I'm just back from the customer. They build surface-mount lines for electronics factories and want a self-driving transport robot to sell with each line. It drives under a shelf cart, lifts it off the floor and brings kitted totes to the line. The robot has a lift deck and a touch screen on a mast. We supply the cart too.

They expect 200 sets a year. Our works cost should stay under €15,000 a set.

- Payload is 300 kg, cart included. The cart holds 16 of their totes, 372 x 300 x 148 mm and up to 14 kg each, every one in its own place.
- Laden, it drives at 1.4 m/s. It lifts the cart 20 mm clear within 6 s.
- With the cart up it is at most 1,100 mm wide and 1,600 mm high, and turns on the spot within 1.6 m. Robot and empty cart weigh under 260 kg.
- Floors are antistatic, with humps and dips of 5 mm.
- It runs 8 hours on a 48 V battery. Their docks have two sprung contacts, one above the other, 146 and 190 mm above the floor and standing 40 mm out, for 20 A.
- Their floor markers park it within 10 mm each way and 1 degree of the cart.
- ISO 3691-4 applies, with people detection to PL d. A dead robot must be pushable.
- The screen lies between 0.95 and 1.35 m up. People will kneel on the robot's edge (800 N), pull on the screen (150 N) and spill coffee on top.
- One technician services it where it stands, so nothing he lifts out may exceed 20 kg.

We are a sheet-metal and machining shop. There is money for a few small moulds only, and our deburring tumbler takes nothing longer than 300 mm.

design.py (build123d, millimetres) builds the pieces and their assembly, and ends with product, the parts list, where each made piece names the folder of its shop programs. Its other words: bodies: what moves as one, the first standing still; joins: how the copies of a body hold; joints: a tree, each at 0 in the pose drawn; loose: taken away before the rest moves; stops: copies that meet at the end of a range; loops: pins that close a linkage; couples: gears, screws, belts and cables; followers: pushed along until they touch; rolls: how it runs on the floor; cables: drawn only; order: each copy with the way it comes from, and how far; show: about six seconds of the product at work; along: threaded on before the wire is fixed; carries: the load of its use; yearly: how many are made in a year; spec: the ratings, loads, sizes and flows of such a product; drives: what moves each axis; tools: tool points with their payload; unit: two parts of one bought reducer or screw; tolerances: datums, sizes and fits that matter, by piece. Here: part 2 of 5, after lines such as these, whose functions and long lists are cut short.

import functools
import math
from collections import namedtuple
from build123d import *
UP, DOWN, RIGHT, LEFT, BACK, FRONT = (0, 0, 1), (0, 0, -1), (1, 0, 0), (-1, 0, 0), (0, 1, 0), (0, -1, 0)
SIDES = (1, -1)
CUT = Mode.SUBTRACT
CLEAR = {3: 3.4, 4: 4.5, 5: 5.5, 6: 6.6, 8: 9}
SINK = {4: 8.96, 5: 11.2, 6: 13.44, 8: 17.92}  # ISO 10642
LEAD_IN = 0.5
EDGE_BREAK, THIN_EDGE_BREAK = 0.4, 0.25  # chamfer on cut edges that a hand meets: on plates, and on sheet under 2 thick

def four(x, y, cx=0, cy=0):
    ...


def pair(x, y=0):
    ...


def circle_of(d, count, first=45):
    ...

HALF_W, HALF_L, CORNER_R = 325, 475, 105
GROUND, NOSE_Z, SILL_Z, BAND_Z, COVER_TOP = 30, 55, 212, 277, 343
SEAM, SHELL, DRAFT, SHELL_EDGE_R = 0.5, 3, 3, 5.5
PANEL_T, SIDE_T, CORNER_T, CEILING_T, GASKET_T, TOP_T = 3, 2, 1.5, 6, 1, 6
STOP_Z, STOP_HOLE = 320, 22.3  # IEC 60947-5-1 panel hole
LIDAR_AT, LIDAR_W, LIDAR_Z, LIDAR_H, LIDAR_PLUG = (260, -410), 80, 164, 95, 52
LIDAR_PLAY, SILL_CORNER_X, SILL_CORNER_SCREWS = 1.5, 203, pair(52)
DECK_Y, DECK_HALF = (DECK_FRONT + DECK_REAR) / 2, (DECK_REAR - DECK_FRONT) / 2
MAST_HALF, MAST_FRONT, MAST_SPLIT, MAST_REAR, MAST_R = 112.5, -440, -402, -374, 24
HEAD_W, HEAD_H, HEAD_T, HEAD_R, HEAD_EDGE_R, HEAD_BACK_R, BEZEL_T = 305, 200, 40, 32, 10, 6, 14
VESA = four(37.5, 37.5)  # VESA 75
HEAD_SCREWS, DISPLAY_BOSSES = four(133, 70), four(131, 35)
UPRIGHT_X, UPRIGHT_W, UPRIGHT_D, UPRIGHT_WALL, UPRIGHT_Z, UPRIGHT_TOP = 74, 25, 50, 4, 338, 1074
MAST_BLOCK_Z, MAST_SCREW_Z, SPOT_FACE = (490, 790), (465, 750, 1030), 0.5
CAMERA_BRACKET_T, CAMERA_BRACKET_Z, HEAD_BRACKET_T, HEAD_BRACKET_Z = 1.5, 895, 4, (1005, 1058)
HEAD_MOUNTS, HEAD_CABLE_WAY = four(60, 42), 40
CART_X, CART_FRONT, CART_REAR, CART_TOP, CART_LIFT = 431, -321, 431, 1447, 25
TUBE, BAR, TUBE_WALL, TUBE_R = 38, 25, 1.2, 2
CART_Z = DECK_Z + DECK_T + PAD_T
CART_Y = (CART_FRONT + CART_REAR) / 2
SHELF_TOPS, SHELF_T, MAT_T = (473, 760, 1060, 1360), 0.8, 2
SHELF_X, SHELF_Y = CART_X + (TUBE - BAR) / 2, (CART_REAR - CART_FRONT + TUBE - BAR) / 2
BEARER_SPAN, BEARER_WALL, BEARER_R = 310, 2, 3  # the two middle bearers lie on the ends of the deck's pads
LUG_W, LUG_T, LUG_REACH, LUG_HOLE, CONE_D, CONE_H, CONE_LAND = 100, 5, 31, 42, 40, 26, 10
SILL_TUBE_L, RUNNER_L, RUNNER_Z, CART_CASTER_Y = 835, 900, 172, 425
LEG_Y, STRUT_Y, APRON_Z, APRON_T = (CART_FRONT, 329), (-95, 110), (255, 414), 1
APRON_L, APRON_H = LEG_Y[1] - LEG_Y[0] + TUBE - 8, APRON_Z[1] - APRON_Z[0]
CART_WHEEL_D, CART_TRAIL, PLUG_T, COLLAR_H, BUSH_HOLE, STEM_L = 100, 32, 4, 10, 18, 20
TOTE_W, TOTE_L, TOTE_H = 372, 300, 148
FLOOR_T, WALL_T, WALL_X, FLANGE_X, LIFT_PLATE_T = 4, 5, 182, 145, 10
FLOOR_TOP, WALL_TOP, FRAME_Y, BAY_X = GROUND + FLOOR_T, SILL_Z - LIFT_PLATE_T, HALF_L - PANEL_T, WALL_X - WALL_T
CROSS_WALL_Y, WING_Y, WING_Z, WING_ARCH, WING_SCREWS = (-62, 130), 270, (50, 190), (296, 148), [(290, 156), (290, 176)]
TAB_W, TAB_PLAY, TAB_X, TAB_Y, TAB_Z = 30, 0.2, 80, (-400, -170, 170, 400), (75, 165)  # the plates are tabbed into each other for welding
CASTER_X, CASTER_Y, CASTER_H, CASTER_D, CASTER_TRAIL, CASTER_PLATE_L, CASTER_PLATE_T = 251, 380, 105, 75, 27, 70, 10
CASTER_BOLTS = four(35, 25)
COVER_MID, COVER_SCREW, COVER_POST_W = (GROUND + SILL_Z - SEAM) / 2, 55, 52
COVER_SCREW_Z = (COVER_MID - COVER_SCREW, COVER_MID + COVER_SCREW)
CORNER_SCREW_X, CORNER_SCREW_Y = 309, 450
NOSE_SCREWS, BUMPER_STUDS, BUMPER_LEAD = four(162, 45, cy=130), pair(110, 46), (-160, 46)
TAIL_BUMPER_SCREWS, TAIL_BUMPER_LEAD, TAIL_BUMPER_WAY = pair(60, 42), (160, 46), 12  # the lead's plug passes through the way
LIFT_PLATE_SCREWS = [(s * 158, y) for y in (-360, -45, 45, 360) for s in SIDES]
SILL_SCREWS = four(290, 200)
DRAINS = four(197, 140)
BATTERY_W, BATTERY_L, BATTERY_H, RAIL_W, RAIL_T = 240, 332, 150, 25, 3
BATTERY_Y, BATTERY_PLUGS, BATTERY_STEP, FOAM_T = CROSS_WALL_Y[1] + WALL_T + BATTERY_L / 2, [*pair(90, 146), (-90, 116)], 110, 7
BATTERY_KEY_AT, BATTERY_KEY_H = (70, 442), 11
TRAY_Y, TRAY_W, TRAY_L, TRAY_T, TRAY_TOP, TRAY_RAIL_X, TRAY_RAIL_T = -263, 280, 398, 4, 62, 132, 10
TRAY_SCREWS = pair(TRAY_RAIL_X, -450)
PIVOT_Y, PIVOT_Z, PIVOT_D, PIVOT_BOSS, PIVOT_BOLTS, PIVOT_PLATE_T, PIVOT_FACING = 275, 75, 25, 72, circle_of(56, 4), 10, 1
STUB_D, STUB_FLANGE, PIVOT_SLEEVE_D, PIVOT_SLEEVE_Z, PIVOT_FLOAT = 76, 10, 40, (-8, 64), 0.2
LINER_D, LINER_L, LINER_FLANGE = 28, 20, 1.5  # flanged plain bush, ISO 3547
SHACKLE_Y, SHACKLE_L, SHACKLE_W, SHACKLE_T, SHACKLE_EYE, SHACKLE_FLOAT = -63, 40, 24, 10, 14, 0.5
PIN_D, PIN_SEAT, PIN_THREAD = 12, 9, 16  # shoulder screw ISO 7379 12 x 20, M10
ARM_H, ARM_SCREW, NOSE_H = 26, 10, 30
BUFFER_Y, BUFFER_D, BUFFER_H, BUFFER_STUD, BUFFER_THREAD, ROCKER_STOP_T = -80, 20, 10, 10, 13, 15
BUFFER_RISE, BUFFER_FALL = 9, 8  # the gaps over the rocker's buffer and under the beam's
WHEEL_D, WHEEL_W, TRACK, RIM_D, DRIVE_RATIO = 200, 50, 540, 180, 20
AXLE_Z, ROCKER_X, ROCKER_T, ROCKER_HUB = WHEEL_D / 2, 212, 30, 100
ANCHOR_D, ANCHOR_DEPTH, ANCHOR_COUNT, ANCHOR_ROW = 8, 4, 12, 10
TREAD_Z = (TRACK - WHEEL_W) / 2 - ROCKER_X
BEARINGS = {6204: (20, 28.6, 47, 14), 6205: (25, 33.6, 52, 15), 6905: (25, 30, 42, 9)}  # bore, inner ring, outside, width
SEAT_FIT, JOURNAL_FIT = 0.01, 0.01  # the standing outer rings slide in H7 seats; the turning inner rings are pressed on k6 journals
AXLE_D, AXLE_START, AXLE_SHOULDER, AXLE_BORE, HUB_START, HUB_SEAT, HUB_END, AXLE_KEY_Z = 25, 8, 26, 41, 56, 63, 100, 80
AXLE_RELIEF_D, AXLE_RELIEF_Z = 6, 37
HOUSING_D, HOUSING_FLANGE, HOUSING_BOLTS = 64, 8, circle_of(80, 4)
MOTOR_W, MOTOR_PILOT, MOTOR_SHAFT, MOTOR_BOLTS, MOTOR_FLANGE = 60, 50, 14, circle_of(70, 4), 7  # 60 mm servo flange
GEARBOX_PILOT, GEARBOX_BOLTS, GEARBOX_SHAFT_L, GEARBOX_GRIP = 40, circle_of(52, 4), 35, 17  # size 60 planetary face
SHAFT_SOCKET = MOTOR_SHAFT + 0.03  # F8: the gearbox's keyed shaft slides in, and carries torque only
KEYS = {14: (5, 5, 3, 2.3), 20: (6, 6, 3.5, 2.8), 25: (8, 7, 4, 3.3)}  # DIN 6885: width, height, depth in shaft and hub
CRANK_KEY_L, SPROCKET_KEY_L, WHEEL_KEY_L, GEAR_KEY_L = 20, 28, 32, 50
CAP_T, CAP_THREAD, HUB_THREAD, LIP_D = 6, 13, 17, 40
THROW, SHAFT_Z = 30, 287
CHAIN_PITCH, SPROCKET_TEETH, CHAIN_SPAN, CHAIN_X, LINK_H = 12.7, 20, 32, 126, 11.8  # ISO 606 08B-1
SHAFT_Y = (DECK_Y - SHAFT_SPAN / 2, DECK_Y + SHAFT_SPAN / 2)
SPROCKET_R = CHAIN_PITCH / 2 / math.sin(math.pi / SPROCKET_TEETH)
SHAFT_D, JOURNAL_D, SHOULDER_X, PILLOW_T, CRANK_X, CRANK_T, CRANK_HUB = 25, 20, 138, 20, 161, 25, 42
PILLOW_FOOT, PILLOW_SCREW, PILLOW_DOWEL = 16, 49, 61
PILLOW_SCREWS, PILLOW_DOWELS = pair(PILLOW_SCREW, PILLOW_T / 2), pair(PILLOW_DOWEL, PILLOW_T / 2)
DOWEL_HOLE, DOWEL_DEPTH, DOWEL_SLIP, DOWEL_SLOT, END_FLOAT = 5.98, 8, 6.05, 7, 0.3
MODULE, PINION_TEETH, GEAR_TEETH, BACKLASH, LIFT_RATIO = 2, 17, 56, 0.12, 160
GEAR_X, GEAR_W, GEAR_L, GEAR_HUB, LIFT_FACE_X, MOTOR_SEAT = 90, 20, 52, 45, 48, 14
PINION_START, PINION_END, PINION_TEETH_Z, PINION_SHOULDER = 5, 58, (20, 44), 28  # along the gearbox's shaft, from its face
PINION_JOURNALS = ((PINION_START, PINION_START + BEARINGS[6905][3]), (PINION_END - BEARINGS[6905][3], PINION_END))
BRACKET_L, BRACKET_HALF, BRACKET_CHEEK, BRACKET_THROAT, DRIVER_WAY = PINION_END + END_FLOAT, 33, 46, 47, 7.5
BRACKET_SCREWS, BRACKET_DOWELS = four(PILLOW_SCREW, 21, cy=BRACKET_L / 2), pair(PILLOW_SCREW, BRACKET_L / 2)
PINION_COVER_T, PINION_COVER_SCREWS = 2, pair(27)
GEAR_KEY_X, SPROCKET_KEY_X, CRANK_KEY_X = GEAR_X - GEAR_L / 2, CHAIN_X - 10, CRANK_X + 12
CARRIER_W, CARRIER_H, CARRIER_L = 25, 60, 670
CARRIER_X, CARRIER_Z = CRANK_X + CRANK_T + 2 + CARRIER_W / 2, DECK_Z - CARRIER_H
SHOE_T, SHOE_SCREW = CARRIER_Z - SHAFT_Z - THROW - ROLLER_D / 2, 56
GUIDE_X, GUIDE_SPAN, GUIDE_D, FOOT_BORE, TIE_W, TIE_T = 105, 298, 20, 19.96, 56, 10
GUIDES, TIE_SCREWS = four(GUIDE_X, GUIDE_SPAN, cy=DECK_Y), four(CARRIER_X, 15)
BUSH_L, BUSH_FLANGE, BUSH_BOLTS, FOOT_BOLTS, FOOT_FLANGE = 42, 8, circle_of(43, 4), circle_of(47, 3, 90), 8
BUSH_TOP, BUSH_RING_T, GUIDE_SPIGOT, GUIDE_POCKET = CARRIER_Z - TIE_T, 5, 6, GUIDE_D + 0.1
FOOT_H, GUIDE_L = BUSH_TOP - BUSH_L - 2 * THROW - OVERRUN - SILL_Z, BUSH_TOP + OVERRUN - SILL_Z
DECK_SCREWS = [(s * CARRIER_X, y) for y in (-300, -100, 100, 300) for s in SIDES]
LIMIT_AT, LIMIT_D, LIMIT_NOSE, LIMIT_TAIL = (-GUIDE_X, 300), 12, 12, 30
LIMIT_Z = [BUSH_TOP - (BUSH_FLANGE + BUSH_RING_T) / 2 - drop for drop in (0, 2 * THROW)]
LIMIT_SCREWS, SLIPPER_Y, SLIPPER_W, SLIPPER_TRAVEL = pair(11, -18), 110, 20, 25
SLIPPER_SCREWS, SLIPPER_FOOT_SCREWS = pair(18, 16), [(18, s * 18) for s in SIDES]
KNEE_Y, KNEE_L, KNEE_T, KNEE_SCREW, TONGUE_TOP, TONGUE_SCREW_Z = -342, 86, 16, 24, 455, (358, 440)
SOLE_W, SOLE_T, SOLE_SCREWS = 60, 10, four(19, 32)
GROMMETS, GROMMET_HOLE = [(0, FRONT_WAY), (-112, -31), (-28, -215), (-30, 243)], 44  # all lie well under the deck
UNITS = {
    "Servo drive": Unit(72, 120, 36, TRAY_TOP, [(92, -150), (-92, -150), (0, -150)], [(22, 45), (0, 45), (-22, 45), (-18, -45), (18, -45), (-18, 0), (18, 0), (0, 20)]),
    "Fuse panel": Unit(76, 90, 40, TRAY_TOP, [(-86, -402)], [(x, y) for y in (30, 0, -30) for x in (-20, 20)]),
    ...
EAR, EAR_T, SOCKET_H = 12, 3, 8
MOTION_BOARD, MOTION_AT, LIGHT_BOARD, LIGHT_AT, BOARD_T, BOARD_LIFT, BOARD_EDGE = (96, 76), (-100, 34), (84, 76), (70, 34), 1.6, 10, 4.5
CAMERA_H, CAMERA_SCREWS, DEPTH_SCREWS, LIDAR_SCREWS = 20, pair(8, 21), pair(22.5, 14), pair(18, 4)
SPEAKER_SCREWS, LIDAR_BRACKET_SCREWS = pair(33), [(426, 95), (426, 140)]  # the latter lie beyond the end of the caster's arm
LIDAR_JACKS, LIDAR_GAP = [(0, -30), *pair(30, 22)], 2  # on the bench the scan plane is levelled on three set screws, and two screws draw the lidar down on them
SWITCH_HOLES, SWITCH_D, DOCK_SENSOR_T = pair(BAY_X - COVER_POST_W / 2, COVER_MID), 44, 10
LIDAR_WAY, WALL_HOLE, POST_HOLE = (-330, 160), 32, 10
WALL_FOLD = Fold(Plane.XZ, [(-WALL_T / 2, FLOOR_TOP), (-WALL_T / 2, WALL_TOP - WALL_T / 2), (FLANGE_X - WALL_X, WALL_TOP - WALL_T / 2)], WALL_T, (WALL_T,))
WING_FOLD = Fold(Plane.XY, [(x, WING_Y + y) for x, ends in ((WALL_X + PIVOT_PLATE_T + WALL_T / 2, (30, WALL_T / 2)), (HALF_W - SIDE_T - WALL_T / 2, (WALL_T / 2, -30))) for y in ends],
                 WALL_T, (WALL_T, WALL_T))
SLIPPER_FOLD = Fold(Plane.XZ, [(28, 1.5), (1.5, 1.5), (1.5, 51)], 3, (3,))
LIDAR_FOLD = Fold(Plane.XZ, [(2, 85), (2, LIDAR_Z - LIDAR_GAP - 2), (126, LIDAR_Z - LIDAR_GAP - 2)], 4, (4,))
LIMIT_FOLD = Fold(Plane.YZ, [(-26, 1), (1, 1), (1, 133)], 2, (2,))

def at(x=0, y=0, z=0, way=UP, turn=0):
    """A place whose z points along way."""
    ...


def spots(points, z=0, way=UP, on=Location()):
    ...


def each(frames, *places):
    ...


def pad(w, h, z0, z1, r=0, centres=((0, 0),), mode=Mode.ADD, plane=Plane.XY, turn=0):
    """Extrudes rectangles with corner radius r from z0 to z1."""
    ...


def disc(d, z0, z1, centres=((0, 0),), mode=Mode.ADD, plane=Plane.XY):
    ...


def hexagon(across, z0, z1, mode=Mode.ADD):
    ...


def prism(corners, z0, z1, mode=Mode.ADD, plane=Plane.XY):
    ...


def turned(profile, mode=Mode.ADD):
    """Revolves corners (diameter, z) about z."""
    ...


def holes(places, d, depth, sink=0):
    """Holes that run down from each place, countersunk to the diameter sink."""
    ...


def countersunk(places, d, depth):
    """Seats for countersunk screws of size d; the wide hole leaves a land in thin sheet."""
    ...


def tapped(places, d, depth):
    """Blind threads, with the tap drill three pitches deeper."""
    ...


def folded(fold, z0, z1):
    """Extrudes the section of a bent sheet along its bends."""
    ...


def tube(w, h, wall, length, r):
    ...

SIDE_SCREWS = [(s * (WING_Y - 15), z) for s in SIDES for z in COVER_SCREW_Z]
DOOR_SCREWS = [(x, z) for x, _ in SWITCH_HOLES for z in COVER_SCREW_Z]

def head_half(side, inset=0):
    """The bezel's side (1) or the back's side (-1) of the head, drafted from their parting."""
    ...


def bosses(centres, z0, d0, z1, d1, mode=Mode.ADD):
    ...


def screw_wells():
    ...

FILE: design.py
def make_head_back():
    with BuildPart() as p:
        add(head_half(-1))
        add(head_half(-1, SHELL), mode=CUT)
        bosses(HEAD_SCREWS, SHELL - HEAD_T, 14, -BEZEL_T, 13)
        add(screw_wells(), mode=CUT)
        holes(spots(HEAD_SCREWS, -BEZEL_T) + spots(HEAD_MOUNTS, SHELL - HEAD_T), 5, SHELL)
        holes([at(z=SHELL - HEAD_T)], HEAD_CABLE_WAY - 4, SHELL)
    return p.part


def make_display_bracket():
    with BuildPart() as p:
        pad(278, 96, 0, 2, 6)
        pad(50, 50, 0, 2, 8, [(-85, 0), (0, 0), (85, 0)], CUT)
        holes(spots(VESA + DISPLAY_BOSSES, 2), CLEAR[4], 2)
    return p.part


def make_mast_upright():
    with BuildPart() as p:
        tube(UPRIGHT_W, UPRIGHT_D, UPRIGHT_WALL, UPRIGHT_TOP - UPRIGHT_Z, 1)
        holes([at(0, UPRIGHT_D / 2, z - UPRIGHT_Z, BACK) for z in MAST_SCREW_Z], 4, UPRIGHT_WALL)
        holes([at(0, -UPRIGHT_D / 2, z - UPRIGHT_Z, FRONT) for z in (CAMERA_BRACKET_Z, *HEAD_BRACKET_Z)], 4, UPRIGHT_WALL)
        holes([at(0, UPRIGHT_D / 2, z - UPRIGHT_Z, BACK) for z in MAST_BLOCK_Z], 12, UPRIGHT_WALL)  # for the driver
        holes([at(0, -UPRIGHT_D / 2, z - UPRIGHT_Z, FRONT) for z in MAST_BLOCK_Z], 5.5, UPRIGHT_WALL)
        countersunk([at(0, UPRIGHT_D / 2, z - UPRIGHT_Z, BACK) for z in TONGUE_SCREW_Z], 5, UPRIGHT_WALL)
    return p.part


def make_mast_knee():
    """Reaches forward over the light band; the upright is screwed against the back of its tongue."""
    base, toe, heel, shoulder = SILL_Z + SOLE_T, KNEE_Y - KNEE_L / 2, KNEE_Y + KNEE_L / 2, UPRIGHT_Z - 3
    back, front = MAST_SPLIT + UPRIGHT_D / 2 - UPRIGHT_WALL, MAST_SPLIT - UPRIGHT_D / 2 + UPRIGHT_WALL + 1
    with BuildPart() as p:
        prism([(toe, base), (heel, base), (heel, 245, 10), (back + 9, shoulder), (back, shoulder, 2.5), (back, TONGUE_TOP - 5), (back - 4, TONGUE_TOP),
               (front + 4, TONGUE_TOP), (front, TONGUE_TOP - 5), (front, shoulder, 2.5), (front - 8, shoulder), (front - 8, 305, 10), (toe, 283, 8)], -KNEE_T / 2, KNEE_T / 2)
        tapped([at(KNEE_Y + s * KNEE_SCREW, base, 0, FRONT) for s in SIDES], 8, 18)
        tapped([at(back, z, 0, RIGHT) for z in TONGUE_SCREW_Z], 5, 14)
    return p.part


def make_mast_sole():
    with BuildPart() as p:
        pad(SOLE_W, KNEE_L, 0, SOLE_T, 5)
        holes(spots(SOLE_SCREWS, SOLE_T), 7, SOLE_T)
        countersunk([at(0, s * KNEE_SCREW, 0, DOWN) for s in SIDES], 8, SOLE_T)
    return p.part


# ---------------------------------------------------------------- cart

CART_TUBES = {  # width, height, length
    "Cart post": (TUBE, TUBE, CART_TOP - PLUG_T - CART_Z - BAR),
    "Cart leg": (TUBE, TUBE, CART_Z - RUNNER_Z - BAR),
    "Cart strut": (BAR, BAR, 75),
    "Cart sill": (TUBE, BAR, SILL_TUBE_L),
    "Cart runner": (TUBE, BAR, RUNNER_L),
    "Cart bearer": (TUBE, BAR, 2 * CART_X - TUBE),
    "Cart cross rail": (BAR, BAR, 2 * CART_X - TUBE),
    "Cart side rail": (BAR, BAR, CART_REAR - CART_FRONT - TUBE),
    "Cart long divider": (BAR, BAR, 2 * SHELF_Y - BAR),
    "Cart short divider": (BAR, BAR, SHELF_X - BAR),
}


def make_cart_tube(name, wall=TUBE_WALL, r=TUBE_R):
    w, h, length = CART_TUBES[name]
    with BuildPart() as p:
        tube(w, h, wall, length, r)
    return p.part


def make_cart_post():
    return make_cart_tube("Cart post")


def make_cart_leg():
    return make_cart_tube("Cart leg")


def make_cart_strut():
    return make_cart_tube("Cart strut")


def make_cart_sill():
    return make_cart_tube("Cart sill")


def make_cart_bearer():
    return make_cart_tube("Cart bearer", BEARER_WALL, BEARER_R)


def make_cart_lug():
    with BuildPart() as p:
        prism([(s * x, y, r) for s in SIDES for x, y, r in [(LUG_W / 2, -LUG_REACH, 0), (LUG_REACH, LUG_REACH, 16)][::s]], 0, LUG_T)
        holes([at(z=LUG_T)], LUG_HOLE, LUG_T)
    return p.part


def make_cart_cross_rail():
    return make_cart_tube("Cart cross rail")


def make_cart_side_rail():
    return make_cart_tube("Cart side rail")


def make_cart_long_divider():
    return make_cart_tube("Cart long divider")


def make_cart_short_divider():
    return make_cart_tube("Cart short divider")


def make_cart_runner():
    with BuildPart() as p:
        add(make_cart_tube("Cart runner"))
        holes([at(0, BAR / 2, RUNNER_L / 2 + s * CART_CASTER_Y, BACK) for s in SIDES], BUSH_HOLE, BAR)
    return p.part


def make_caster_bush():
    """Welded through both walls of the runner, to take the moment of the caster's M12 stem."""
    shank = BUSH_HOLE - 0.2
    with BuildPart() as p:
        turned([(0, -COLLAR_H), (23, -COLLAR_H), (24, LEAD_IN - COLLAR_H), (24, 0), (shank, 0), (shank, BAR - LEAD_IN), (shank - 1, BAR), (0, BAR)])
        tapped([at(z=-COLLAR_H, way=DOWN)], 12, STEM_L + 4)
    return p.part


def apron_blank():
    with BuildPart() as p:
        pad(APRON_L, APRON_H, 0, APRON_T, 2)
        pad(BAR, 2 * (CART_Z - APRON_Z[1] + 8), 0, APRON_T, 2, [(0, APRON_H / 2)])  # a tab up to the sill
    return p.part


def make_cart_apron():
    with BuildPart() as p:
        add(apron_blank())
        chamfer(p.edges().filter_by(Axis.Z, reverse=True), THIN_EDGE_BREAK)
    return p.part


def make_shelf_sheet():
    with BuildPart() as p:
        pad(2 * SHELF_X + 10, 2 * SHELF_Y + 10, 0, SHELF_T)
        pad(TUBE + 2, TUBE + 2, 0, SHELF_T, 2, four(CART_X, CART_REAR - CART_Y), CUT)
    return p.part


def make_shelf_mat():
    with BuildPart() as p:
        pad(SHELF_X - BAR - 6, SHELF_Y - BAR - 6, 0, MAT_T)
        chamfer(p.edges().filter_by(Axis.Z), 24)
    return p.part


def make_tube_plug(w=TUBE, h=BAR):
    with BuildPart() as p:
        pad(w, h, 0, PLUG_T, TUBE_R + 1)
        chamfer(p.edges().group_by(Axis.Z)[-1], 1.5)
        pad(w - 2 * TUBE_WALL, h - 2 * TUBE_WALL, -12, 0, TUBE_R - TUBE_WALL)
        pad(w - 7, h - 7, -12, 0, 1, mode=CUT)
    return p.part


def make_tote():
    with BuildPart() as p:  # without contents
        pad(TOTE_W - 10, TOTE_L - 10, 0, TOTE_H, 10)
        pad(TOTE_W, TOTE_L, TOTE_H - 14, TOTE_H, 12)
        pad(3, TOTE_L - 2, 0, TOTE_H - 14, 0, pair(50) + pair(150))  # ribs
        pad(TOTE_W - 2, 3, 0, TOTE_H - 14, 0, [(0, s * y) for s in SIDES for y in (60, 115)])
        pad(TOTE_W - 15, TOTE_L - 15, 2.5, TOTE_H, 8, mode=CUT)
        pad(90, 26, -TOTE_W / 2, TOTE_W / 2, 13, [(0, TOTE_H - 32)], CUT, Plane.YZ)  # grips
    return p.part


CART_AXLE_DROP = RUNNER_Z - CART_LIFT - CART_WHEEL_D / 2


def make_cart_caster_stem():
    with BuildPart() as p:
        disc(12, -COLLAR_H, STEM_L - COLLAR_H)
        hexagon(22, -17, -COLLAR_H)
        turned([(0, -17), (40, -17), (48, -21), (48, -27), (16, -27), (16, -36), (26, -36), (26, -39), (0, -39)])
    return p.part


def make_cart_caster_fork():
    with BuildPart() as p:
        disc(54, -35.9, -27.1)
        prism([(-22, -30), (26, -30), (CART_TRAIL + 15, -CART_AXLE_DROP - 13, 12), (CART_TRAIL - 12, -CART_AXLE_DROP - 13, 12), (-22, -55, 20)], -21, 21, plane=Plane.YZ)
        pad(36, 200, -140, -35.9, mode=CUT)
        disc(16.2, -36, -27, mode=CUT)
        disc(10, -25, 25, [(CART_TRAIL, -CART_AXLE_DROP)], plane=Plane.YZ)
        prism([(22, -32), (52, -39), (66, -52), (81, -52), (81, -56), (64, -56), (50, -43), (22, -35.9)], -19, 19, plane=Plane.YZ)  # brake pedal
    return p.part


def make_caster_wheel(d=CASTER_D):
    with BuildPart() as p:
        turned([(10.1, -17.8), (24, -17.8), (26, -10), (d - 24, -10), (d - 20, -16), (d, -16, 6), (d, 16, 6), (d - 20, 16), (d - 24, 10), (26, 10), (24, 17.8), (10.1, 17.8)])
    return p.part


# ---------------------------------------------------------------- frame


def slots(w, h, t, centres, plane=Plane.XY):
    """Openings for tabs of w x h."""
    pad(w + TAB_PLAY, h + TAB_PLAY, -t, t, 0, centres, CUT, plane)


def make_floor_plate():
    with BuildPart() as p:
        pad(2 * WALL_X, 2 * FRAME_Y, 0, FLOOR_T)
        pad(PIVOT_PLATE_T, TAB_W, 0, FLOOR_T, 0, four(WALL_X + PIVOT_PLATE_T / 2, PIVOT_Y))
        slots(WALL_T, TAB_W, FLOOR_T, [BATTERY_KEY_AT, *[spot for y in TAB_Y for spot in pair(WALL_X - WALL_T / 2, y)]])
        slots(TAB_W, WALL_T, FLOOR_T, [spot for y in (-FRAME_Y, *CROSS_WALL_Y) for spot in pair(TAB_X, y + WALL_T / 2)])
        slots(TRAY_RAIL_T, TAB_W, FLOOR_T, [spot for y in TAB_Y[:2] for spot in pair(TRAY_RAIL_X, y)])
    return p.part


def both_ends(points):
    """Places on a side wall, repeated at its other end so that one wall serves left and right."""
    return [at(0, s * y, z, RIGHT) for y, z in points for s in SIDES]


def make_side_wall():
    with BuildPart() as p:
        folded(WALL_FOLD, -FRAME_Y, FRAME_Y)
        pad(TAB_W, FLOOR_T, -WALL_T, 0, 0, [(y, GROUND + FLOOR_T / 2) for y in TAB_Y], plane=Plane.YZ)
        pad(100, 96, -WALL_T, 0, 15, [(0, AXLE_Z)], CUT, Plane.YZ)
        slots(WALL_T, TAB_W, WALL_T, [spot for y in (-FRAME_Y, *CROSS_WALL_Y) for z in TAB_Z for spot in pair(y + WALL_T / 2, z)], Plane.YZ)
        slots(ROCKER_STOP_T, TAB_W, WALL_T, [spot for z in TAB_Z for spot in pair(BUFFER_Y, z)], Plane.YZ)
        holes(both_ends([(PIVOT_Y, PIVOT_Z)]), PIVOT_D + 3, WALL_T)  # run-outs for the tools that finish the pivot plates
        holes(both_ends([(PIVOT_Y + y, PIVOT_Z + z) for y, z in PIVOT_BOLTS]), 11, WALL_T)
        holes(both_ends([(PIVOT_Y + y, PIVOT_Z + z) for y, z in PIVOT_PLATE_TAPS]), 7, WALL_T)
        holes(both_ends(LIDAR_BRACKET_SCREWS), 5, WALL_T)
        holes(both_ends([(CORNER_SCREW_Y, z) for z in COVER_SCREW_Z]), 5.5, WALL_T)
        holes(both_ends([LIDAR_WAY]), WALL_HOLE, WALL_T)
        holes([at(x - WALL_X, y, WALL_TOP) for x, y in LIFT_PLATE_SCREWS[::2]], 5, WALL_T)
    return p.part


def bulkhead(*opening):
    """A wall across the frame with its tabs; opening is the right half of what is cut down from its top."""
    edge = [(BAY_X, FLOOR_TOP), (BAY_X, WALL_TOP - 13), (BAY_X - 8, WALL_TOP - WALL_T), *opening]
    prism(edge + [(-x, *rest) for x, *rest in edge[::-1]], 0, WALL_T)
    pad(WALL_T, TAB_W, 0, WALL_T, 0, [spot for z in TAB_Z for spot in pair(BAY_X + WALL_T / 2, z)])
    pad(TAB_W, FLOOR_T, 0, WALL_T, 0, pair(TAB_X, GROUND + FLOOR_T / 2))


def make_cross_wall():
    with BuildPart() as p:
        bulkhead((132, WALL_TOP - WALL_T, 5), (122, 85, 20))
        pad(TAB_W + 1, TRAY_T + 1, 0, WALL_T, 0, pair(TAB_X, TRAY_TOP - TRAY_T / 2), CUT)  # for the tray's tongues
    return p.part


def make_nose_wall():
    """The electronics tray slides out through it."""
    with BuildPart() as p:
        bulkhead((TRAY_W / 2 + 4, WALL_TOP - WALL_T, 3), (TRAY_W / 2 + 4, NOSE_Z, 3))
        holes(spots(NOSE_SCREWS, WALL_T), 4, WALL_T)
        holes(spots(BUMPER_STUDS, WALL_T), 5.2, WALL_T)
        holes([at(*BUMPER_LEAD, WALL_T)], 10, WALL_T)
    return p.part


PIVOT_PLATE_TAPS = [spot for y, z in WING_SCREWS for spot in pair(y - PIVOT_Y, z - PIVOT_Z)]


def make_pivot_plate():
    """Doubles the side wall under a pivot; it is faced, bored and tapped in the welded frame."""
    foot, top = GROUND - PIVOT_Z, WING_Z[1] - PIVOT_Z
    with BuildPart() as p:
        prism([(s * x, y, 5) for s in SIDES for x, y in [(46, foot), (46, 40), (24, top)][::s]], 0, PIVOT_PLATE_T)
        slots(TAB_W, FLOOR_T, PIVOT_PLATE_T, [(0, foot + FLOOR_T / 2)])
        holes([at(z=PIVOT_PLATE_T)], STUB_D + 1, PIVOT_FACING)
        holes([at(z=PIVOT_PLATE_T - PIVOT_FACING)], PIVOT_D, PIVOT_PLATE_T, PIVOT_D + 2 * LEAD_IN)
        holes(spots(PIVOT_BOLTS, PIVOT_PLATE_T), 8, PIVOT_PLATE_T)
        holes(spots(PIVOT_PLATE_TAPS, PIVOT_PLATE_T), 5, PIVOT_PLATE_T)
    return p.part


def make_rocker_stop():
    """A jaw round the rocker's nose and the beam's tail, on which their buffers land."""
    throat, tip, reach = ROCKER_X - WALL_X - 6, ROCKER_X + ROCKER_T - WALL_X - 2, (SHACKLE_L + NOSE_H) / 2 + BUFFER_H
    low, high = AXLE_Z - reach - BUFFER_FALL, AXLE_Z + reach + BUFFER_RISE
    with BuildPart() as p:
        prism([(0, FLOOR_TOP), (tip, FLOOR_TOP, 3), (tip, low, 2), (throat, low, 8), (throat, high, 8), (tip, high, 2), (tip, high + 16, 3), (0, 188)],
              -ROCKER_STOP_T / 2, ROCKER_STOP_T / 2)
        pad(WALL_T, TAB_W, -ROCKER_STOP_T / 2, ROCKER_STOP_T / 2, 0, [(-WALL_T / 2, z) for z in TAB_Z])
    return p.part


def make_wing():
    """Arches over a pivot and carries the side cover and a corner panel; it unscrews, so that the arm under it can be drawn off."""
    with BuildPart() as p:
        folded(WING_FOLD, *WING_Z)
        pad(2 * WING_ARCH[0], 2 * HALF_L, 0, WING_ARCH[1], mode=CUT)
        holes([at(WALL_X + PIVOT_PLATE_T + WALL_T, y, z, RIGHT) for y, z in WING_SCREWS], 5.8, WALL_T)
        holes([at(CORNER_SCREW_X, WING_Y, z, FRONT) for z in COVER_SCREW_Z], 5.5, WALL_T)
        holes([at(HALF_W - SIDE_T, y, z, RIGHT) for y, z in SIDE_SCREWS[:2]], 5, WALL_T)
    return p.part


def make_mirrored_wing():
    with BuildPart() as p:
        add(make_wing())
        mirror(about=Plane.XZ, mode=Mode.REPLACE)
    return p.part


def make_cover_post():
    """Carries the battery door, and the main switch or the charge socket."""
    with BuildPart() as p:
        prism([(BAY_X, FLOOR_TOP), (BAY_X, WALL_TOP - 13), (BAY_X - COVER_POST_W, WALL_TOP - 13, 5), (BAY_X - COVER_POST_W, FLOOR_TOP)], 0, WALL_T)
        pad(WALL_T, TAB_W, 0, WALL_T, 0, [(BAY_X + WALL_T / 2, z) for z in TAB_Z])
        holes(spots(DOOR_SCREWS[:2], WALL_T), 5, WALL_T)
        holes(spots(SWITCH_HOLES[:1], WALL_T), STOP_HOLE, WALL_T)
        holes([at(*TAIL_BUMPER_LEAD, WALL_T)], TAIL_BUMPER_WAY, WALL_T)
    return p.part


def make_tray_rail():
    height = TRAY_TOP - TRAY_T - FLOOR_TOP
    with BuildPart() as p:
        pad(TRAY_L - 4, height, -TRAY_RAIL_T / 2, TRAY_RAIL_T / 2, 3, [(0, height / 2)])
        pad(TAB_W, FLOOR_T, -TRAY_RAIL_T / 2, TRAY_RAIL_T / 2, 0, [(y - TRAY_Y, -FLOOR_T / 2) for y in TAB_Y[:2]])
        tapped([at(TRAY_SCREWS[0][1] - TRAY_Y, height, 0, BACK)], 5, 11)
    return p.part


def make_battery_key():
    """Stands off centre in the bay's mouth and runs in a groove of the pack, which so goes in one way only."""
    with BuildPart() as p:
        prism([(s * x, y) for s in SIDES for x, y in [(22, 0), (18, BATTERY_KEY_H)][::s]], -WALL_T / 2, WALL_T / 2)
        pad(TAB_W, FLOOR_T, -WALL_T / 2, WALL_T / 2, 0, [(0, -FLOOR_T / 2)])
    return p.part


def make_battery_rail():
    with BuildPart() as p:
        prism([(0, 0), (RAIL_W, 0), (RAIL_W, RAIL_T), (RAIL_T, RAIL_T), (RAIL_T, RAIL_W), (0, RAIL_W)], -BATTERY_L / 2, BATTERY_L / 2)
    return p.part


def make_battery_pad():
    """Foam, drawn free; the door squeezes it to the thickness of its posts."""
    with BuildPart() as p:
        pad(30, 100, 0, FOAM_T, 8)
    return p.part


def make_lidar_bracket():
    """With the corner panel off and two screws undone, it slides out along the side wall with its lidar and sill corner."""
    shelf, top, tip = Pos(-WALL_X, 0, -LIDAR_GAP) * LIDARS[0], LIDAR_Z - LIDAR_GAP, LIDAR_FOLD.path[-1][0]
    with BuildPart() as p:
        folded(LIDAR_FOLD, 364, 436)
        prism([(20, -436), (30, -457, 5), (tip, -457), (tip, -436)], top - LIDAR_FOLD.t, top)
        pad(2 * (HALF_W - 6), 2 * (HALF_L - 6), 0, top, CORNER_R - 6, [(-WALL_X, 0)], Mode.INTERSECT)
        holes([at(LIDAR_FOLD.t, -y, z, RIGHT) for y, z in LIDAR_BRACKET_SCREWS], CLEAR[5], LIDAR_FOLD.t)
        holes(spots(LIDAR_SCREWS, on=shelf), CLEAR[4], LIDAR_FOLD.t)
        holes(spots(LIDAR_JACKS + SILL_CORNER_SCREWS, on=shelf), 4, LIDAR_FOLD.t)
    return p.part


def unit_places(u):
    return [at(x, y, u.z, turn=u.turn) for x, y in u.places]


def ear_holes(u):
    """Two, on a diagonal."""
    return spots([(s * (u.w / 2 - 10), s * (u.l + EAR) / 2) for s in SIDES], EAR_T)


def unit_screws(z):
    """The screws of all boxes that stand at height z."""
    return [screw for u in UNITS.values() if u.z == z for screw in each(unit_places(u), *ear_holes(u))]


def board_holes(size, centre=(0, 0)):
    return four(size[0] / 2 - BOARD_EDGE, size[1] / 2 - BOARD_EDGE, *centre)


BOARD_POSTS = board_holes(MOTION_BOARD, MOTION_AT) + board_holes(LIGHT_BOARD, LIGHT_AT)


def make_electronics_tray():
    """A drawer: behind the nose panel its eight plugs are pulled and two screws undone. Its tongues lie in the cross wall."""
    with BuildPart() as p:
        pad(TRAY_W, TRAY_L, 0, TRAY_T, 6)
        pad(TAB_W, 24, 0, TRAY_T, 5, pair(TAB_X, TRAY_L / 2))
        holes(spots(TRAY_SCREWS, TRAY_T, on=Pos(0, -TRAY_Y)), 6, TRAY_T)
        holes([Pos(0, -TRAY_Y, TRAY_T - TRAY_TOP - EAR_T) * screw for screw in unit_screws(TRAY_TOP)], 4, TRAY_T)
    return p.part


def make_board(size):
    with BuildPart() as p:
        pad(*size, 0, BOARD_T, 3)
        holes(spots(board_holes(size), BOARD_T), 3.2, BOARD_T)
    return p.part


def make_motion_board():
    return make_board(MOTION_BOARD)


def make_light_board():
    return make_board(LIGHT_BOARD)


def make_lift_plate():
    def under(*names):
        return spots([(place.position.X, place.position.Y) for name in names for place in PLACES[name]], LIFT_PLATE_T)

    with BuildPart() as p:
        pad(524, 816, 0, LIFT_PLATE_T, 102)
        pad(604, 40, 0, LIFT_PLATE_T, 10, [(0, y) for x, y in SILL_SCREWS[::2]])
        pad(80, 130, 0, LIFT_PLATE_T, 10, pair(281), CUT)  # room for the wheels to rise
        holes(spots(GROMMETS, LIFT_PLATE_T), GROMMET_HOLE, LIFT_PLATE_T)
        holes(spots(DRAINS, LIFT_PLATE_T), 12, LIFT_PLATE_T)  # they drip outside the frame's walls
        holes(under("Waist pillar"), 8, LIFT_PLATE_T)
        holes(under("Lift plate screw"), 5.8, LIFT_PLATE_T)
        holes(under("Pillow dowel"), DOWEL_HOLE, LIFT_PLATE_T)
        holes(under("Guide post"), GUIDE_POCKET, GUIDE_SPIGOT + LEAD_IN)
        holes(under("Pillow screw", "Guide foot screw", "Sole screw"), 6, LIFT_PLATE_T)
        holes(under("Slipper bracket screw"), 5, LIFT_PLATE_T)
        holes(under("Sill screw", "Controller screw with thread lock", "Limit bracket screw with thread lock"), 4, LIFT_PLATE_T)
        holes(under("Board spacer"), 3, LIFT_PLATE_T)
    return p.part


# ---------------------------------------------------------------- suspension and drive modules


def keyed_bore(d, z0, z1):
    """A bore with lead-ins and a DIN 6885 keyway toward +x."""
    width, _, _, depth = KEYS[d]
    turned([(0, z0), (d + 2 * LEAD_IN, z0), (d, z0 + LEAD_IN), (d, z1 - LEAD_IN), (d + 2 * LEAD_IN, z1), (0, z1)], CUT)
    pad(d / 2 + depth, width, z0, z1, 0, [((d / 2 + depth) / 2, 0)], CUT)


def key_seat(d, length, z):
    width, _, depth, _ = KEYS[d]
    pad(width, length, d / 2 - depth, d, width / 2, [(0, z)], CUT, Plane.YZ)


# Rocker and beam are built round their pivots, with x toward the caster and y up
ARM_L, ARM_LOW = CASTER_Y - PIVOT_Y, CASTER_H + CASTER_PLATE_T - PIVOT_Z
ARM_END, ARM_TOP = ARM_L + CASTER_PLATE_L / 2, ARM_LOW + ARM_H
ROCKER_AXLE, ROCKER_PIN = (-PIVOT_Y, AXLE_Z - PIVOT_Z), (SHACKLE_Y - PIVOT_Y, AXLE_Z + SHACKLE_L / 2 - PIVOT_Z)
BEAM_PIN = (-SHACKLE_Y - PIVOT_Y, AXLE_Z - SHACKLE_L / 2 - PIVOT_Z)
ROCKER_BUFFER, BEAM_BUFFER = (BUFFER_Y - PIVOT_Y, ROCKER_PIN[1] + NOSE_H / 2), (-BUFFER_Y - PIVOT_Y, BEAM_PIN[1] - NOSE_H / 2)

ROCKER_TIP, ROCKER_CHIN, BEAM_TIP = ROCKER_BUFFER[0] - 15, ROCKER_PIN[0] + 16, BEAM_PIN[0] - 13
ROCKER_WINDOWS, WINDOW_D = [(-90, 16), (-175, 19)], 68
STUB_ROOT = WALL_X + PIVOT_PLATE_T - PIVOT_FACING - ROCKER_X
STUB_SHOULDER, STUB_END = PIVOT_SLEEVE_Z[0] - LINER_FLANGE - PIVOT_FLOAT, PIVOT_SLEEVE_Z[1] + LINER_FLANGE + PIVOT_FLOAT


def caster_arm(pin, *corners):
    """What rocker and beam share: the pivot's boss, the arm over the caster and the shackle's pin. Corners close the outline."""
    boss = PIVOT_BOSS / 2
    prism([(boss, -boss, boss), (boss, ARM_LOW, 10), (ARM_END, ARM_LOW), (ARM_END, ARM_TOP, 4), *corners], 0, ROCKER_T)
    for face in (at(z=ROCKER_T), at(way=DOWN)):
        holes([face], PIVOT_SLEEVE_D, ROCKER_T, PIVOT_SLEEVE_D + 2 * LEAD_IN)
        holes([Pos(*pin) * face], PIN_D, PIN_SEAT, PIN_D + 2 * LEAD_IN)
    holes([at(*pin, ROCKER_T)], 10, ROCKER_T)
    holes(spots(PIVOT_BOLTS, ROCKER_T), 6, ROCKER_T)
    holes([at(ARM_L + s * ARM_SCREW, ARM_TOP, ROCKER_T / 2, BACK) for s in SIDES], CLEAR[8], ARM_H)


def make_rocker():
    (x, y), hub, top, boss = ROCKER_AXLE, ROCKER_HUB / 2, ROCKER_BUFFER[1], PIVOT_BOSS / 2
    nose = [(ROCKER_PIN[0], top, 12), (ROCKER_TIP, top, 4), (ROCKER_TIP, top - NOSE_H, 12), (ROCKER_CHIN, top - NOSE_H, 9)]
    axle = Pos(x, y)
    with BuildPart() as p:
        caster_arm(ROCKER_PIN, (-boss, ARM_TOP, 100), (x / 2, y + hub, 100), (x - 30, y + hub, 30), *nose, (ROCKER_CHIN, -boss, 24))
        holes(spots(ROCKER_WINDOWS, ROCKER_T), WINDOW_D, ROCKER_T)
        holes([axle * at(z=ROCKER_T)], HOUSING_D, ROCKER_T - AXLE_SHOULDER + 0.1, HOUSING_D + 2 * LEAD_IN)
        holes([axle * at(way=DOWN)], GEARBOX_PILOT, ROCKER_T, GEARBOX_PILOT + 2 * LEAD_IN)
        holes(spots(GEARBOX_BOLTS, ROCKER_T, on=axle), CLEAR[5], ROCKER_T)
        holes(spots(GEARBOX_BOLTS, ROCKER_T, on=axle), 9.5, ROCKER_T - GEARBOX_GRIP)
        holes(spots(HOUSING_BOLTS, ROCKER_T, on=axle), 6, ROCKER_T)
        tapped([at(*ROCKER_BUFFER, ROCKER_T / 2, BACK)], 6, BUFFER_THREAD)
    return p.part


def make_mirrored_rocker():
    with BuildPart() as p:
        add(make_rocker())
        mirror(about=Plane.XZ, mode=Mode.REPLACE)
    return p.part


def make_caster_beam():
    (x, low), boss = BEAM_BUFFER, PIVOT_BOSS / 2
    with BuildPart() as p:
        caster_arm(BEAM_PIN, (-boss, ARM_TOP, 30), (-boss, low + NOSE_H, 12), (BEAM_TIP, low + NOSE_H, 12), (BEAM_TIP, low, 12), (x + 30, low, 40), (-boss, -boss, 40))
        tapped([at(x, low, ROCKER_T / 2, FRONT)], 6, BUFFER_THREAD)
    return p.part


def make_caster_plate():
    with BuildPart() as p:
        pad(96, CASTER_PLATE_L, 0, CASTER_PLATE_T, 8)
        holes(spots(CASTER_BOLTS + [(ROCKER_X + ROCKER_T / 2 - CASTER_X, s * ARM_SCREW) for s in SIDES], CASTER_PLATE_T), 8, CASTER_PLATE_T)
    return p.part


SHACKLE_EYES = [(0, s * SHACKLE_L / 2) for s in SIDES]


def make_shackle():
    with BuildPart() as p:
        pad(SHACKLE_W, SHACKLE_L + SHACKLE_W, 0, SHACKLE_T, SHACKLE_W / 2)
        holes(spots(SHACKLE_EYES, SHACKLE_T), SHACKLE_EYE, SHACKLE_T)
    return p.part


def make_pivot_stub():
    root, flange, shank = STUB_ROOT, STUB_ROOT + STUB_FLANGE, PIVOT_D - 0.04
    with BuildPart() as p:
        turned([(0, root - 7), (shank - 1, root - 7), (shank, root - 6.5), (shank, root), (STUB_D, root), (STUB_D, flange), (36, flange), (36, STUB_SHOULDER),
                (shank + 2, STUB_SHOULDER), (shank, STUB_SHOULDER + 1), (shank, STUB_END - 1), (shank - 2, STUB_END), (0, STUB_END)])
        holes(spots(PIVOT_BOLTS, flange), CLEAR[8], STUB_FLANGE)
        tapped([at(z=STUB_END)], 8, HUB_THREAD)
    return p.part


def make_pivot_sleeve():
    """Sets a pivot's two bushes far apart, against the moment of the wheel's side grip."""
    (start, end), outside, flange = PIVOT_SLEEVE_Z, PIVOT_SLEEVE_D - 0.04, ROCKER_T + HOUSING_FLANGE
    with BuildPart() as p:
        turned([(LINER_D, start + LEAD_IN), (LINER_D + 1, start), (outside - 1, start), (outside, start + LEAD_IN), (outside, ROCKER_T), (PIVOT_BOSS, ROCKER_T),
                (PIVOT_BOSS, flange), (PIVOT_SLEEVE_D, flange), (PIVOT_SLEEVE_D, end - LEAD_IN), (PIVOT_SLEEVE_D - 1, end), (LINER_D + 1, end), (LINER_D, end - LEAD_IN)])
        holes(spots(PIVOT_BOLTS, flange), CLEAR[6], HOUSING_FLANGE)
    return p.part


def make_end_cap(d=28, screw=6):
    with BuildPart() as p:
        turned([(0, 0), (d, 0), (d, CAP_T - 1), (d - 2, CAP_T), (0, CAP_T)])
        holes([at(z=CAP_T)], CLEAR[screw], CAP_T, SINK[screw])
    return p.part


def make_hub_cap():
    return make_end_cap(38, 8)


def make_axle_housing():
    seat, pilot, flange, end = BEARINGS[6205][2] + SEAT_FIT, HOUSING_D - 0.04, ROCKER_T + HOUSING_FLANGE, HUB_START + 4
    with BuildPart() as p:
        turned([(seat + 1, AXLE_SHOULDER + 0.2), (pilot - 1, AXLE_SHOULDER + 0.2), (pilot, AXLE_SHOULDER + 0.7), (pilot, ROCKER_T), (96, ROCKER_T), (96, flange), (HOUSING_D, flange),
                (HOUSING_D, end - 1), (HOUSING_D - 2, end), (45, end), (45, HUB_START), (seat, HUB_START), (seat, AXLE_SHOULDER + 0.7)])
        holes(spots(HOUSING_BOLTS, flange), CLEAR[6], HOUSING_FLANGE)
    return p.part


def make_axle():
    end, width, depth = HUB_END - 1, KEYS[MOTOR_SHAFT][0], KEYS[MOTOR_SHAFT][3]
    bore, journal = SHAFT_SOCKET, AXLE_D + JOURNAL_FIT
    with BuildPart() as p:
        turned([(0, AXLE_BORE), (bore, AXLE_BORE), (bore, AXLE_START + LEAD_IN), (MOTOR_SHAFT + 1, AXLE_START), (31, AXLE_START), (32, AXLE_START + LEAD_IN),
                (32, AXLE_SHOULDER), (journal, AXLE_SHOULDER), (journal, end - 1), (AXLE_D - 2, end), (0, end)])
        pad(MOTOR_SHAFT / 2 + depth, width, AXLE_START, AXLE_RELIEF_Z, 0, [((MOTOR_SHAFT / 2 + depth) / 2, 0)], CUT)
        holes([at(journal / 2, 0, AXLE_RELIEF_Z, RIGHT)], AXLE_RELIEF_D, journal / 2)  # run-out for the slotting tool
        key_seat(AXLE_D, WHEEL_KEY_L, AXLE_KEY_Z)
        tapped([at(z=end)], 8, HUB_THREAD)
    return p.part


ANCHORS = [Rot(0, 0, (k + s / 4) * 360 / ANCHOR_COUNT) * at(RIM_D / 2, 0, TREAD_Z + WHEEL_W / 2 + s * ANCHOR_ROW, RIGHT) for s in SIDES for k in range(ANCHOR_COUNT)]


def tread_anchors(mode):
    """Two rows of drilled pockets in the rim. The tread fills them, and so can neither creep round nor walk off."""
    with BuildPart(mode=Mode.PRIVATE) as anchor:
        turned([(0, 1), (ANCHOR_D, 1), (ANCHOR_D, -ANCHOR_DEPTH), (0, -ANCHOR_DEPTH - 0.3 * ANCHOR_D)])
    with Locations(*ANCHORS):
        add(anchor.part, mode=mode)


def make_wheel_hub():
    inner, outer = TREAD_Z, TREAD_Z + WHEEL_W
    with BuildPart() as p:
        turned([(0, HUB_SEAT), (152, HUB_SEAT), (160, HUB_SEAT - 4), (166, inner), (RIM_D, inner), (RIM_D, outer), (60, outer), (50, HUB_END), (0, HUB_END)])
        keyed_bore(AXLE_D, HUB_SEAT, HUB_END)
        holes(spots(circle_of(110, 6, 0), outer), 24, outer - HUB_SEAT)
        tread_anchors(CUT)
    return p.part


def make_hub_spacer():
    with BuildPart() as p:
        turned([(AXLE_D + 0.2, HUB_START), (33, HUB_START), (33, HUB_SEAT), (AXLE_D + 0.2, HUB_SEAT)])
    return p.part


def make_tyre():
    with BuildPart() as p:
        turned([(RIM_D, TREAD_Z), (WHEEL_D, TREAD_Z, 5), (WHEEL_D, TREAD_Z + WHEEL_W, 5), (RIM_D, TREAD_Z + WHEEL_W)])
        tread_anchors(Mode.ADD)
    return p.part


# ---------------------------------------------------------------- lift


def make_lift_shaft(geared=False):
    end, journal = CRANK_X + CRANK_T - LEAD_IN, JOURNAL_D + JOURNAL_FIT
    half = [(0, end), (JOURNAL_D - 2, end), (journal, end - 1), (journal, SHOULDER_X), (SHAFT_D - 1, SHOULDER_X), (SHAFT_D, SHOULDER_X - LEAD_IN)]
    with BuildPart() as p:
        turned(half + [(d, -z) for d, z in half[::-1]])
        for s in SIDES:
            key_seat(JOURNAL_D, CRANK_KEY_L, s * CRANK_KEY_X)
        key_seat(SHAFT_D, SPROCKET_KEY_L, SPROCKET_KEY_X)
        if geared:
            key_seat(SHAFT_D, GEAR_KEY_L, GEAR_KEY_X)
    return p.part


def make_gear_shaft():
    return make_lift_shaft(geared=True)


def make_crank():
    with BuildPart() as p:
        prism([(-CRANK_HUB / 2, -26, 16), (THROW + 13, -11, 12), (THROW + 13, 11, 12), (-CRANK_HUB / 2, 26, 16)], 0, CRANK_T)
        keyed_bore(JOURNAL_D, 0, CRANK_T)
        holes([at(THROW, 0, CRANK_T)], 12, CRANK_T)
        holes([at(-CRANK_HUB / 2, 0, CRANK_T / 2, LEFT)], 6, CRANK_HUB / 2)
    return p.part


def spur_teeth(teeth, z0, z1):
    """Involute teeth, 20 degrees, one of them on +x."""
    pitch_r, pressure = MODULE * teeth / 2, math.radians(20)
    base, root, tip = pitch_r * math.cos(pressure), pitch_r - 1.25 * MODULE, pitch_r + MODULE

    def point(r, k, side):
        roll = math.acos(min(base / r, 1))
        half = (math.pi * MODULE / 2 - BACKLASH) / (2 * pitch_r) + math.tan(pressure) - pressure - math.tan(roll) + roll
        angle = 2 * math.pi * k / teeth + side * half
        return r * math.cos(angle), r * math.sin(angle)

    start = max(base, root)
    with BuildSketch(Plane.XY.offset(z0)) as outline:
        with BuildLine():
            for k in range(teeth):
                for side in SIDES:
                    ThreePointArc(*[point(r, k, side) for r in (start, pitch_r, tip)])
                    if root < start:
                        Line(point(root, k, side), point(start, k, side))
                Line(point(tip, k, -1), point(tip, k, 1))
                Line(point(root, k, 1), point(root, k + 1, -1))
        make_face()
    extrude(outline.sketch, z1 - z0, dir=UP)


def make_lift_gear():
    with BuildPart() as p:
        spur_teeth(GEAR_TEETH, 0, GEAR_W)
        disc(GEAR_HUB, GEAR_W, GEAR_L)
        keyed_bore(SHAFT_D, 0, GEAR_L)
        holes([at(-GEAR_HUB / 2, 0, (GEAR_W + GEAR_L) / 2, LEFT)], 6, GEAR_HUB / 2)
    return p.part


def make_lift_pinion():
    """Runs between two bearings of its own, which keep the teeth's force off the gearbox."""
    (start, left), (right, end), journal = *PINION_JOURNALS, BEARINGS[6905][0] + JOURNAL_FIT
    with BuildPart() as p:
        turned([(0, start), (journal - 1, start), (journal, start + LEAD_IN), (journal, left), (PINION_SHOULDER, left),
                (PINION_SHOULDER, right), (journal, right), (journal, end - LEAD_IN), (journal - 1, end), (0, end)])
        spur_teeth(PINION_TEETH, *PINION_TEETH_Z)
        keyed_bore(MOTOR_SHAFT, start, end)
        disc(SHAFT_SOCKET, start, end, mode=CUT)
    return p.part


def pillow(half, length, screws, dowels, root, crown):
    """An upright block round the shaft's axis, on a foot with screws and two dowels; a slot takes up the dowels' pitch."""
    floor, reach = SILL_Z - SHAFT_Z, dowels[0][0] + 7
    edge = [(reach, floor), (reach, floor + PILLOW_FOOT, 2), (half, floor + PILLOW_FOOT, root), (half, half, crown)]
    prism(edge + [(-x, *rest) for x, *rest in edge[::-1]], 0, length)
    for points, d in ((screws, CLEAR[6]), (dowels[:1], DOWEL_SLIP)):
        holes([at(x, floor + PILLOW_FOOT, z, BACK) for x, z in points], d, PILLOW_FOOT)
    pad(DOWEL_SLOT, DOWEL_SLIP, -floor - PILLOW_FOOT, -floor, DOWEL_SLIP, dowels[1:], CUT, Plane.XZ)


def make_bearing_block():
    outside, width = BEARINGS[6204][2:]
    with BuildPart() as p:
        pillow(32, PILLOW_T, PILLOW_SCREWS, PILLOW_DOWELS, 8.5, 28)
        holes([at(z=PILLOW_T)], outside + SEAT_FIT, width + END_FLOAT, outside + 2 * LEAD_IN)
        disc(LIP_D, 0, PILLOW_T, mode=CUT)
    return p.part


def make_motor_bracket():
    """One fork carries the gearbox and both bearings of the pinion: pilot and seats are bored in line, from one end."""
    seat = BEARINGS[6905][2] + SEAT_FIT
    with BuildPart() as p:
        pillow(BRACKET_HALF, BRACKET_L, BRACKET_SCREWS, BRACKET_DOWELS, 10.5, 20)
        pad(200, 2 * BRACKET_THROAT, MOTOR_SEAT, BRACKET_CHEEK, mode=CUT)
        holes([at(z=BRACKET_L)], seat, BRACKET_L - PINION_START, seat + 2 * LEAD_IN)
        holes([at(way=DOWN)], GEARBOX_PILOT, PINION_START, GEARBOX_PILOT + 2 * LEAD_IN)
        holes(spots(GEARBOX_BOLTS, MOTOR_SEAT), CLEAR[5], MOTOR_SEAT)
        holes(spots(GEARBOX_BOLTS, BRACKET_L), DRIVER_WAY, BRACKET_L - BRACKET_CHEEK)
        holes(spots(PINION_COVER_SCREWS, BRACKET_L), 4, BRACKET_L - BRACKET_CHEEK)
    return p.part


def make_pinion_cover():
    """Keeps the outer ring of the pinion's far bearing in its seat."""
    with BuildPart() as p:
        disc(2 * BRACKET_HALF, 0, PINION_COVER_T)
        holes([at(z=PINION_COVER_T)], 38, PINION_COVER_T)
        holes(spots(PINION_COVER_SCREWS, PINION_COVER_T), CLEAR[4], PINION_COVER_T)
    return p.part


def make_chain_slipper():
    """Set up against the chain's slack strand in the slots of its bracket."""
    top = SHAFT_Z - SILL_Z - SPROCKET_R - LINK_H / 2
    edge = [(40, 4, 2), (40, top - 6, 2), (20, top, 30)]
    with BuildPart() as p:
        prism(edge + [(-x, *rest) for x, *rest in edge[::-1]], -SLIPPER_W / 2, SLIPPER_W / 2)
        holes(spots(SLIPPER_SCREWS, SLIPPER_W / 2), 5, SLIPPER_W)
    return p.part


def make_slipper_bracket():
    with BuildPart() as p:
        folded(SLIPPER_FOLD, -30, 30)
        holes(spots(SLIPPER_FOOT_SCREWS, SLIPPER_FOLD.t), CLEAR[5], SLIPPER_FOLD.t)
        pad(CLEAR[5], CLEAR[5] + SLIPPER_TRAVEL, 0, SLIPPER_FOLD.t, CLEAR[5], [(y, z + SLIPPER_TRAVEL / 2) for y, z in SLIPPER_SCREWS], CUT, Plane.YZ)
    return p.part


def make_guide_foot():
    bore = FOOT_BORE  # reamed; the ground post is pressed in
    with BuildPart() as p:
        turned([(bore, 0), (60, 0), (60, FOOT_FLANGE), (33, FOOT_FLANGE), (33, FOOT_H - LEAD_IN), (32, FOOT_H), (bore + 1, FOOT_H), (bore, FOOT_H - LEAD_IN)])
        holes(spots(FOOT_BOLTS, FOOT_FLANGE), 7, FOOT_FLANGE)
    return p.part


def make_guide_post():
    """Its lower end stands through the foot, and finds its place in a pocket of the lift plate."""
    with BuildPart() as p:
        disc(GUIDE_D, -GUIDE_SPIGOT, GUIDE_L)
        chamfer(p.edges().filter_by(GeomType.CIRCLE), 1)
        tapped([at(z=GUIDE_L)], 6, CAP_THREAD)
    return p.part


def make_bush_ring():
    """The nut of a ball bush's four screws. The bush lines itself up on its post, and is then tightened from above."""
    with BuildPart() as p:
        disc(54, -BUSH_RING_T, 0)
        holes([at()], 32.5, BUSH_RING_T)
        holes(spots(BUSH_BOLTS), 5, BUSH_RING_T)
    return p.part


SHOE_SCREWS = [(s * CARRIER_X, y + e * SHOE_SCREW) for y in SHAFT_Y for e in SIDES for s in SIDES]


def make_carrier_rail():
    with BuildPart() as p:
        pad(CARRIER_W, CARRIER_H, 0, CARRIER_L)
        tapped([at(0, CARRIER_H / 2, CARRIER_L / 2 + y, BACK) for x, y in DECK_SCREWS[::2]], 6, 14)
        tapped([at(0, -CARRIER_H / 2, CARRIER_L / 2 + y - DECK_Y, FRONT) for x, y in SHOE_SCREWS[::2]], 6, 12)
        tapped([at(0, -CARRIER_H / 2, CARRIER_L / 2 + s * GUIDE_SPAN + y, FRONT) for s in SIDES for x, y in TIE_SCREWS[::2]], 6, 12)
    return p.part


def make_carrier_tie():
    with BuildPart() as p:
        pad(2 * CARRIER_X + 22, TIE_W, 0, TIE_T, 3)
        holes(spots(TIE_SCREWS, TIE_T), CLEAR[6], TIE_T)
        for x, y in pair(GUIDE_X):
            holes([at(x, y, TIE_T)], 31, TIE_T)
            holes(spots(BUSH_BOLTS, TIE_T, on=Pos(x)), 6, TIE_T)
    return p.part


def make_lift_shoe():
    with BuildPart() as p:
        pad(CARRIER_W, 2 * SHOE_SCREW + 20, 0, SHOE_T, 3)
        holes([at(0, s * SHOE_SCREW, SHOE_T) for s in SIDES], CLEAR[6], SHOE_T)
    return p.part


def make_limit_bracket():
    with BuildPart() as p:
        folded(LIMIT_FOLD, -16, 16)
        holes(spots(LIMIT_SCREWS, LIMIT_FOLD.t), CLEAR[4], LIMIT_FOLD.t)
        holes([at(0, 0, z - SILL_Z, FRONT) for z in LIMIT_Z], LIMIT_D + 0.4, LIMIT_FOLD.t)
    return p.part


# ---------------------------------------------------------------- bought parts

HEADS = {3: (5.5, 2.5), 4: (7, 3), 5: (8.5, 4), 6: (10, 5), 8: (13, 6)}  # ISO 4762 head and key


@functools.cache
def make_standard(name):
    """A screw, nut, stud, insert or dowel from its standard's name."""
    kind, size = name.split()
    d, length = (*map(int, size.lstrip("M").split("x")), 0)[:2]
    head, key = HEADS[d]
    with BuildPart() as p:
        if kind == "ISO4762":
            turned([(0, -length), (d, -length), (d, 0), (head, 0), (head, d), (0, d)])
            hexagon(key, d / 2, d, CUT)
        elif kind == "ISO7380":
            turned([(0, -length), (d, -length), (d, 0), (1.9 * d, 0), (1.75 * d, 0.22 * d), (0.8 * d, 0.55 * d), (0, 0.55 * d)])
            hexagon(0.6 * d, 0.2 * d, d, CUT)
        elif kind == "ISO10642":
            turned([(0, -length), (d, -length), (d, -0.62 * d), (2.24 * d, 0), (0, 0)])
            hexagon(0.6 * d, -0.4 * d, 0, CUT)
        elif kind == "ISO4026":
            disc(d, -length, 0)
            hexagon(d / 2, -d / 2, 0, CUT)
        elif kind in ("STUD", "ISO2338"):
            disc(d, 0, length)
        elif kind == "INSERT":
            turned([(d, -length), (d + 1, -length), (d + 1, 0), (d, 0)])
        elif kind == "CLINCH":
            turned([(d, -0.9), (5.4, -0.9), (5.4, 0), (7.9, 0), (7.9, 2), (d, 2)])
        else:
            hexagon(head, 0, 0.8 * d)
            turned([(0, 0), (head - 0.4, 0), (head - 0.4, d + 0.4), (head - 1.4, d + 1), (0, d + 1)])
            disc(d, 0, 2 * d, mode=CUT)
    return p.part


def make_bearing_inner(size):
    bore, ring, _, width = BEARINGS[size]
    with BuildPart() as p:
        turned([(bore + 1, 0), (ring, 0), (ring, width), (bore + 1, width), (bore, width - 0.5), (bore, 0.5)])
    return p.part


def make_bearing_outer(size):
    _, ring, outside, width = BEARINGS[size]
    with BuildPart() as p:
        turned([(ring + 0.1, 0), (outside - 1, 0), (outside, 0.5), (outside, width - 0.5), (outside - 1, width), (ring + 0.1, width)])
    return p.part


def make_key(d, length):
    width, height = KEYS[d][:2]
    with BuildPart() as p:
        pad(width, length, 0, height, width / 2)
    return p.part


def make_pivot_bush():
    outside = LINER_D + 0.04
    with BuildPart() as p:
        turned([(PIVOT_D, -LINER_L), (outside - 1, -LINER_L), (outside, LEAD_IN - LINER_L), (outside, 0), (35, 0), (35, LINER_FLANGE), (PIVOT_D, LINER_FLANGE, 2.5)])
    return p.part
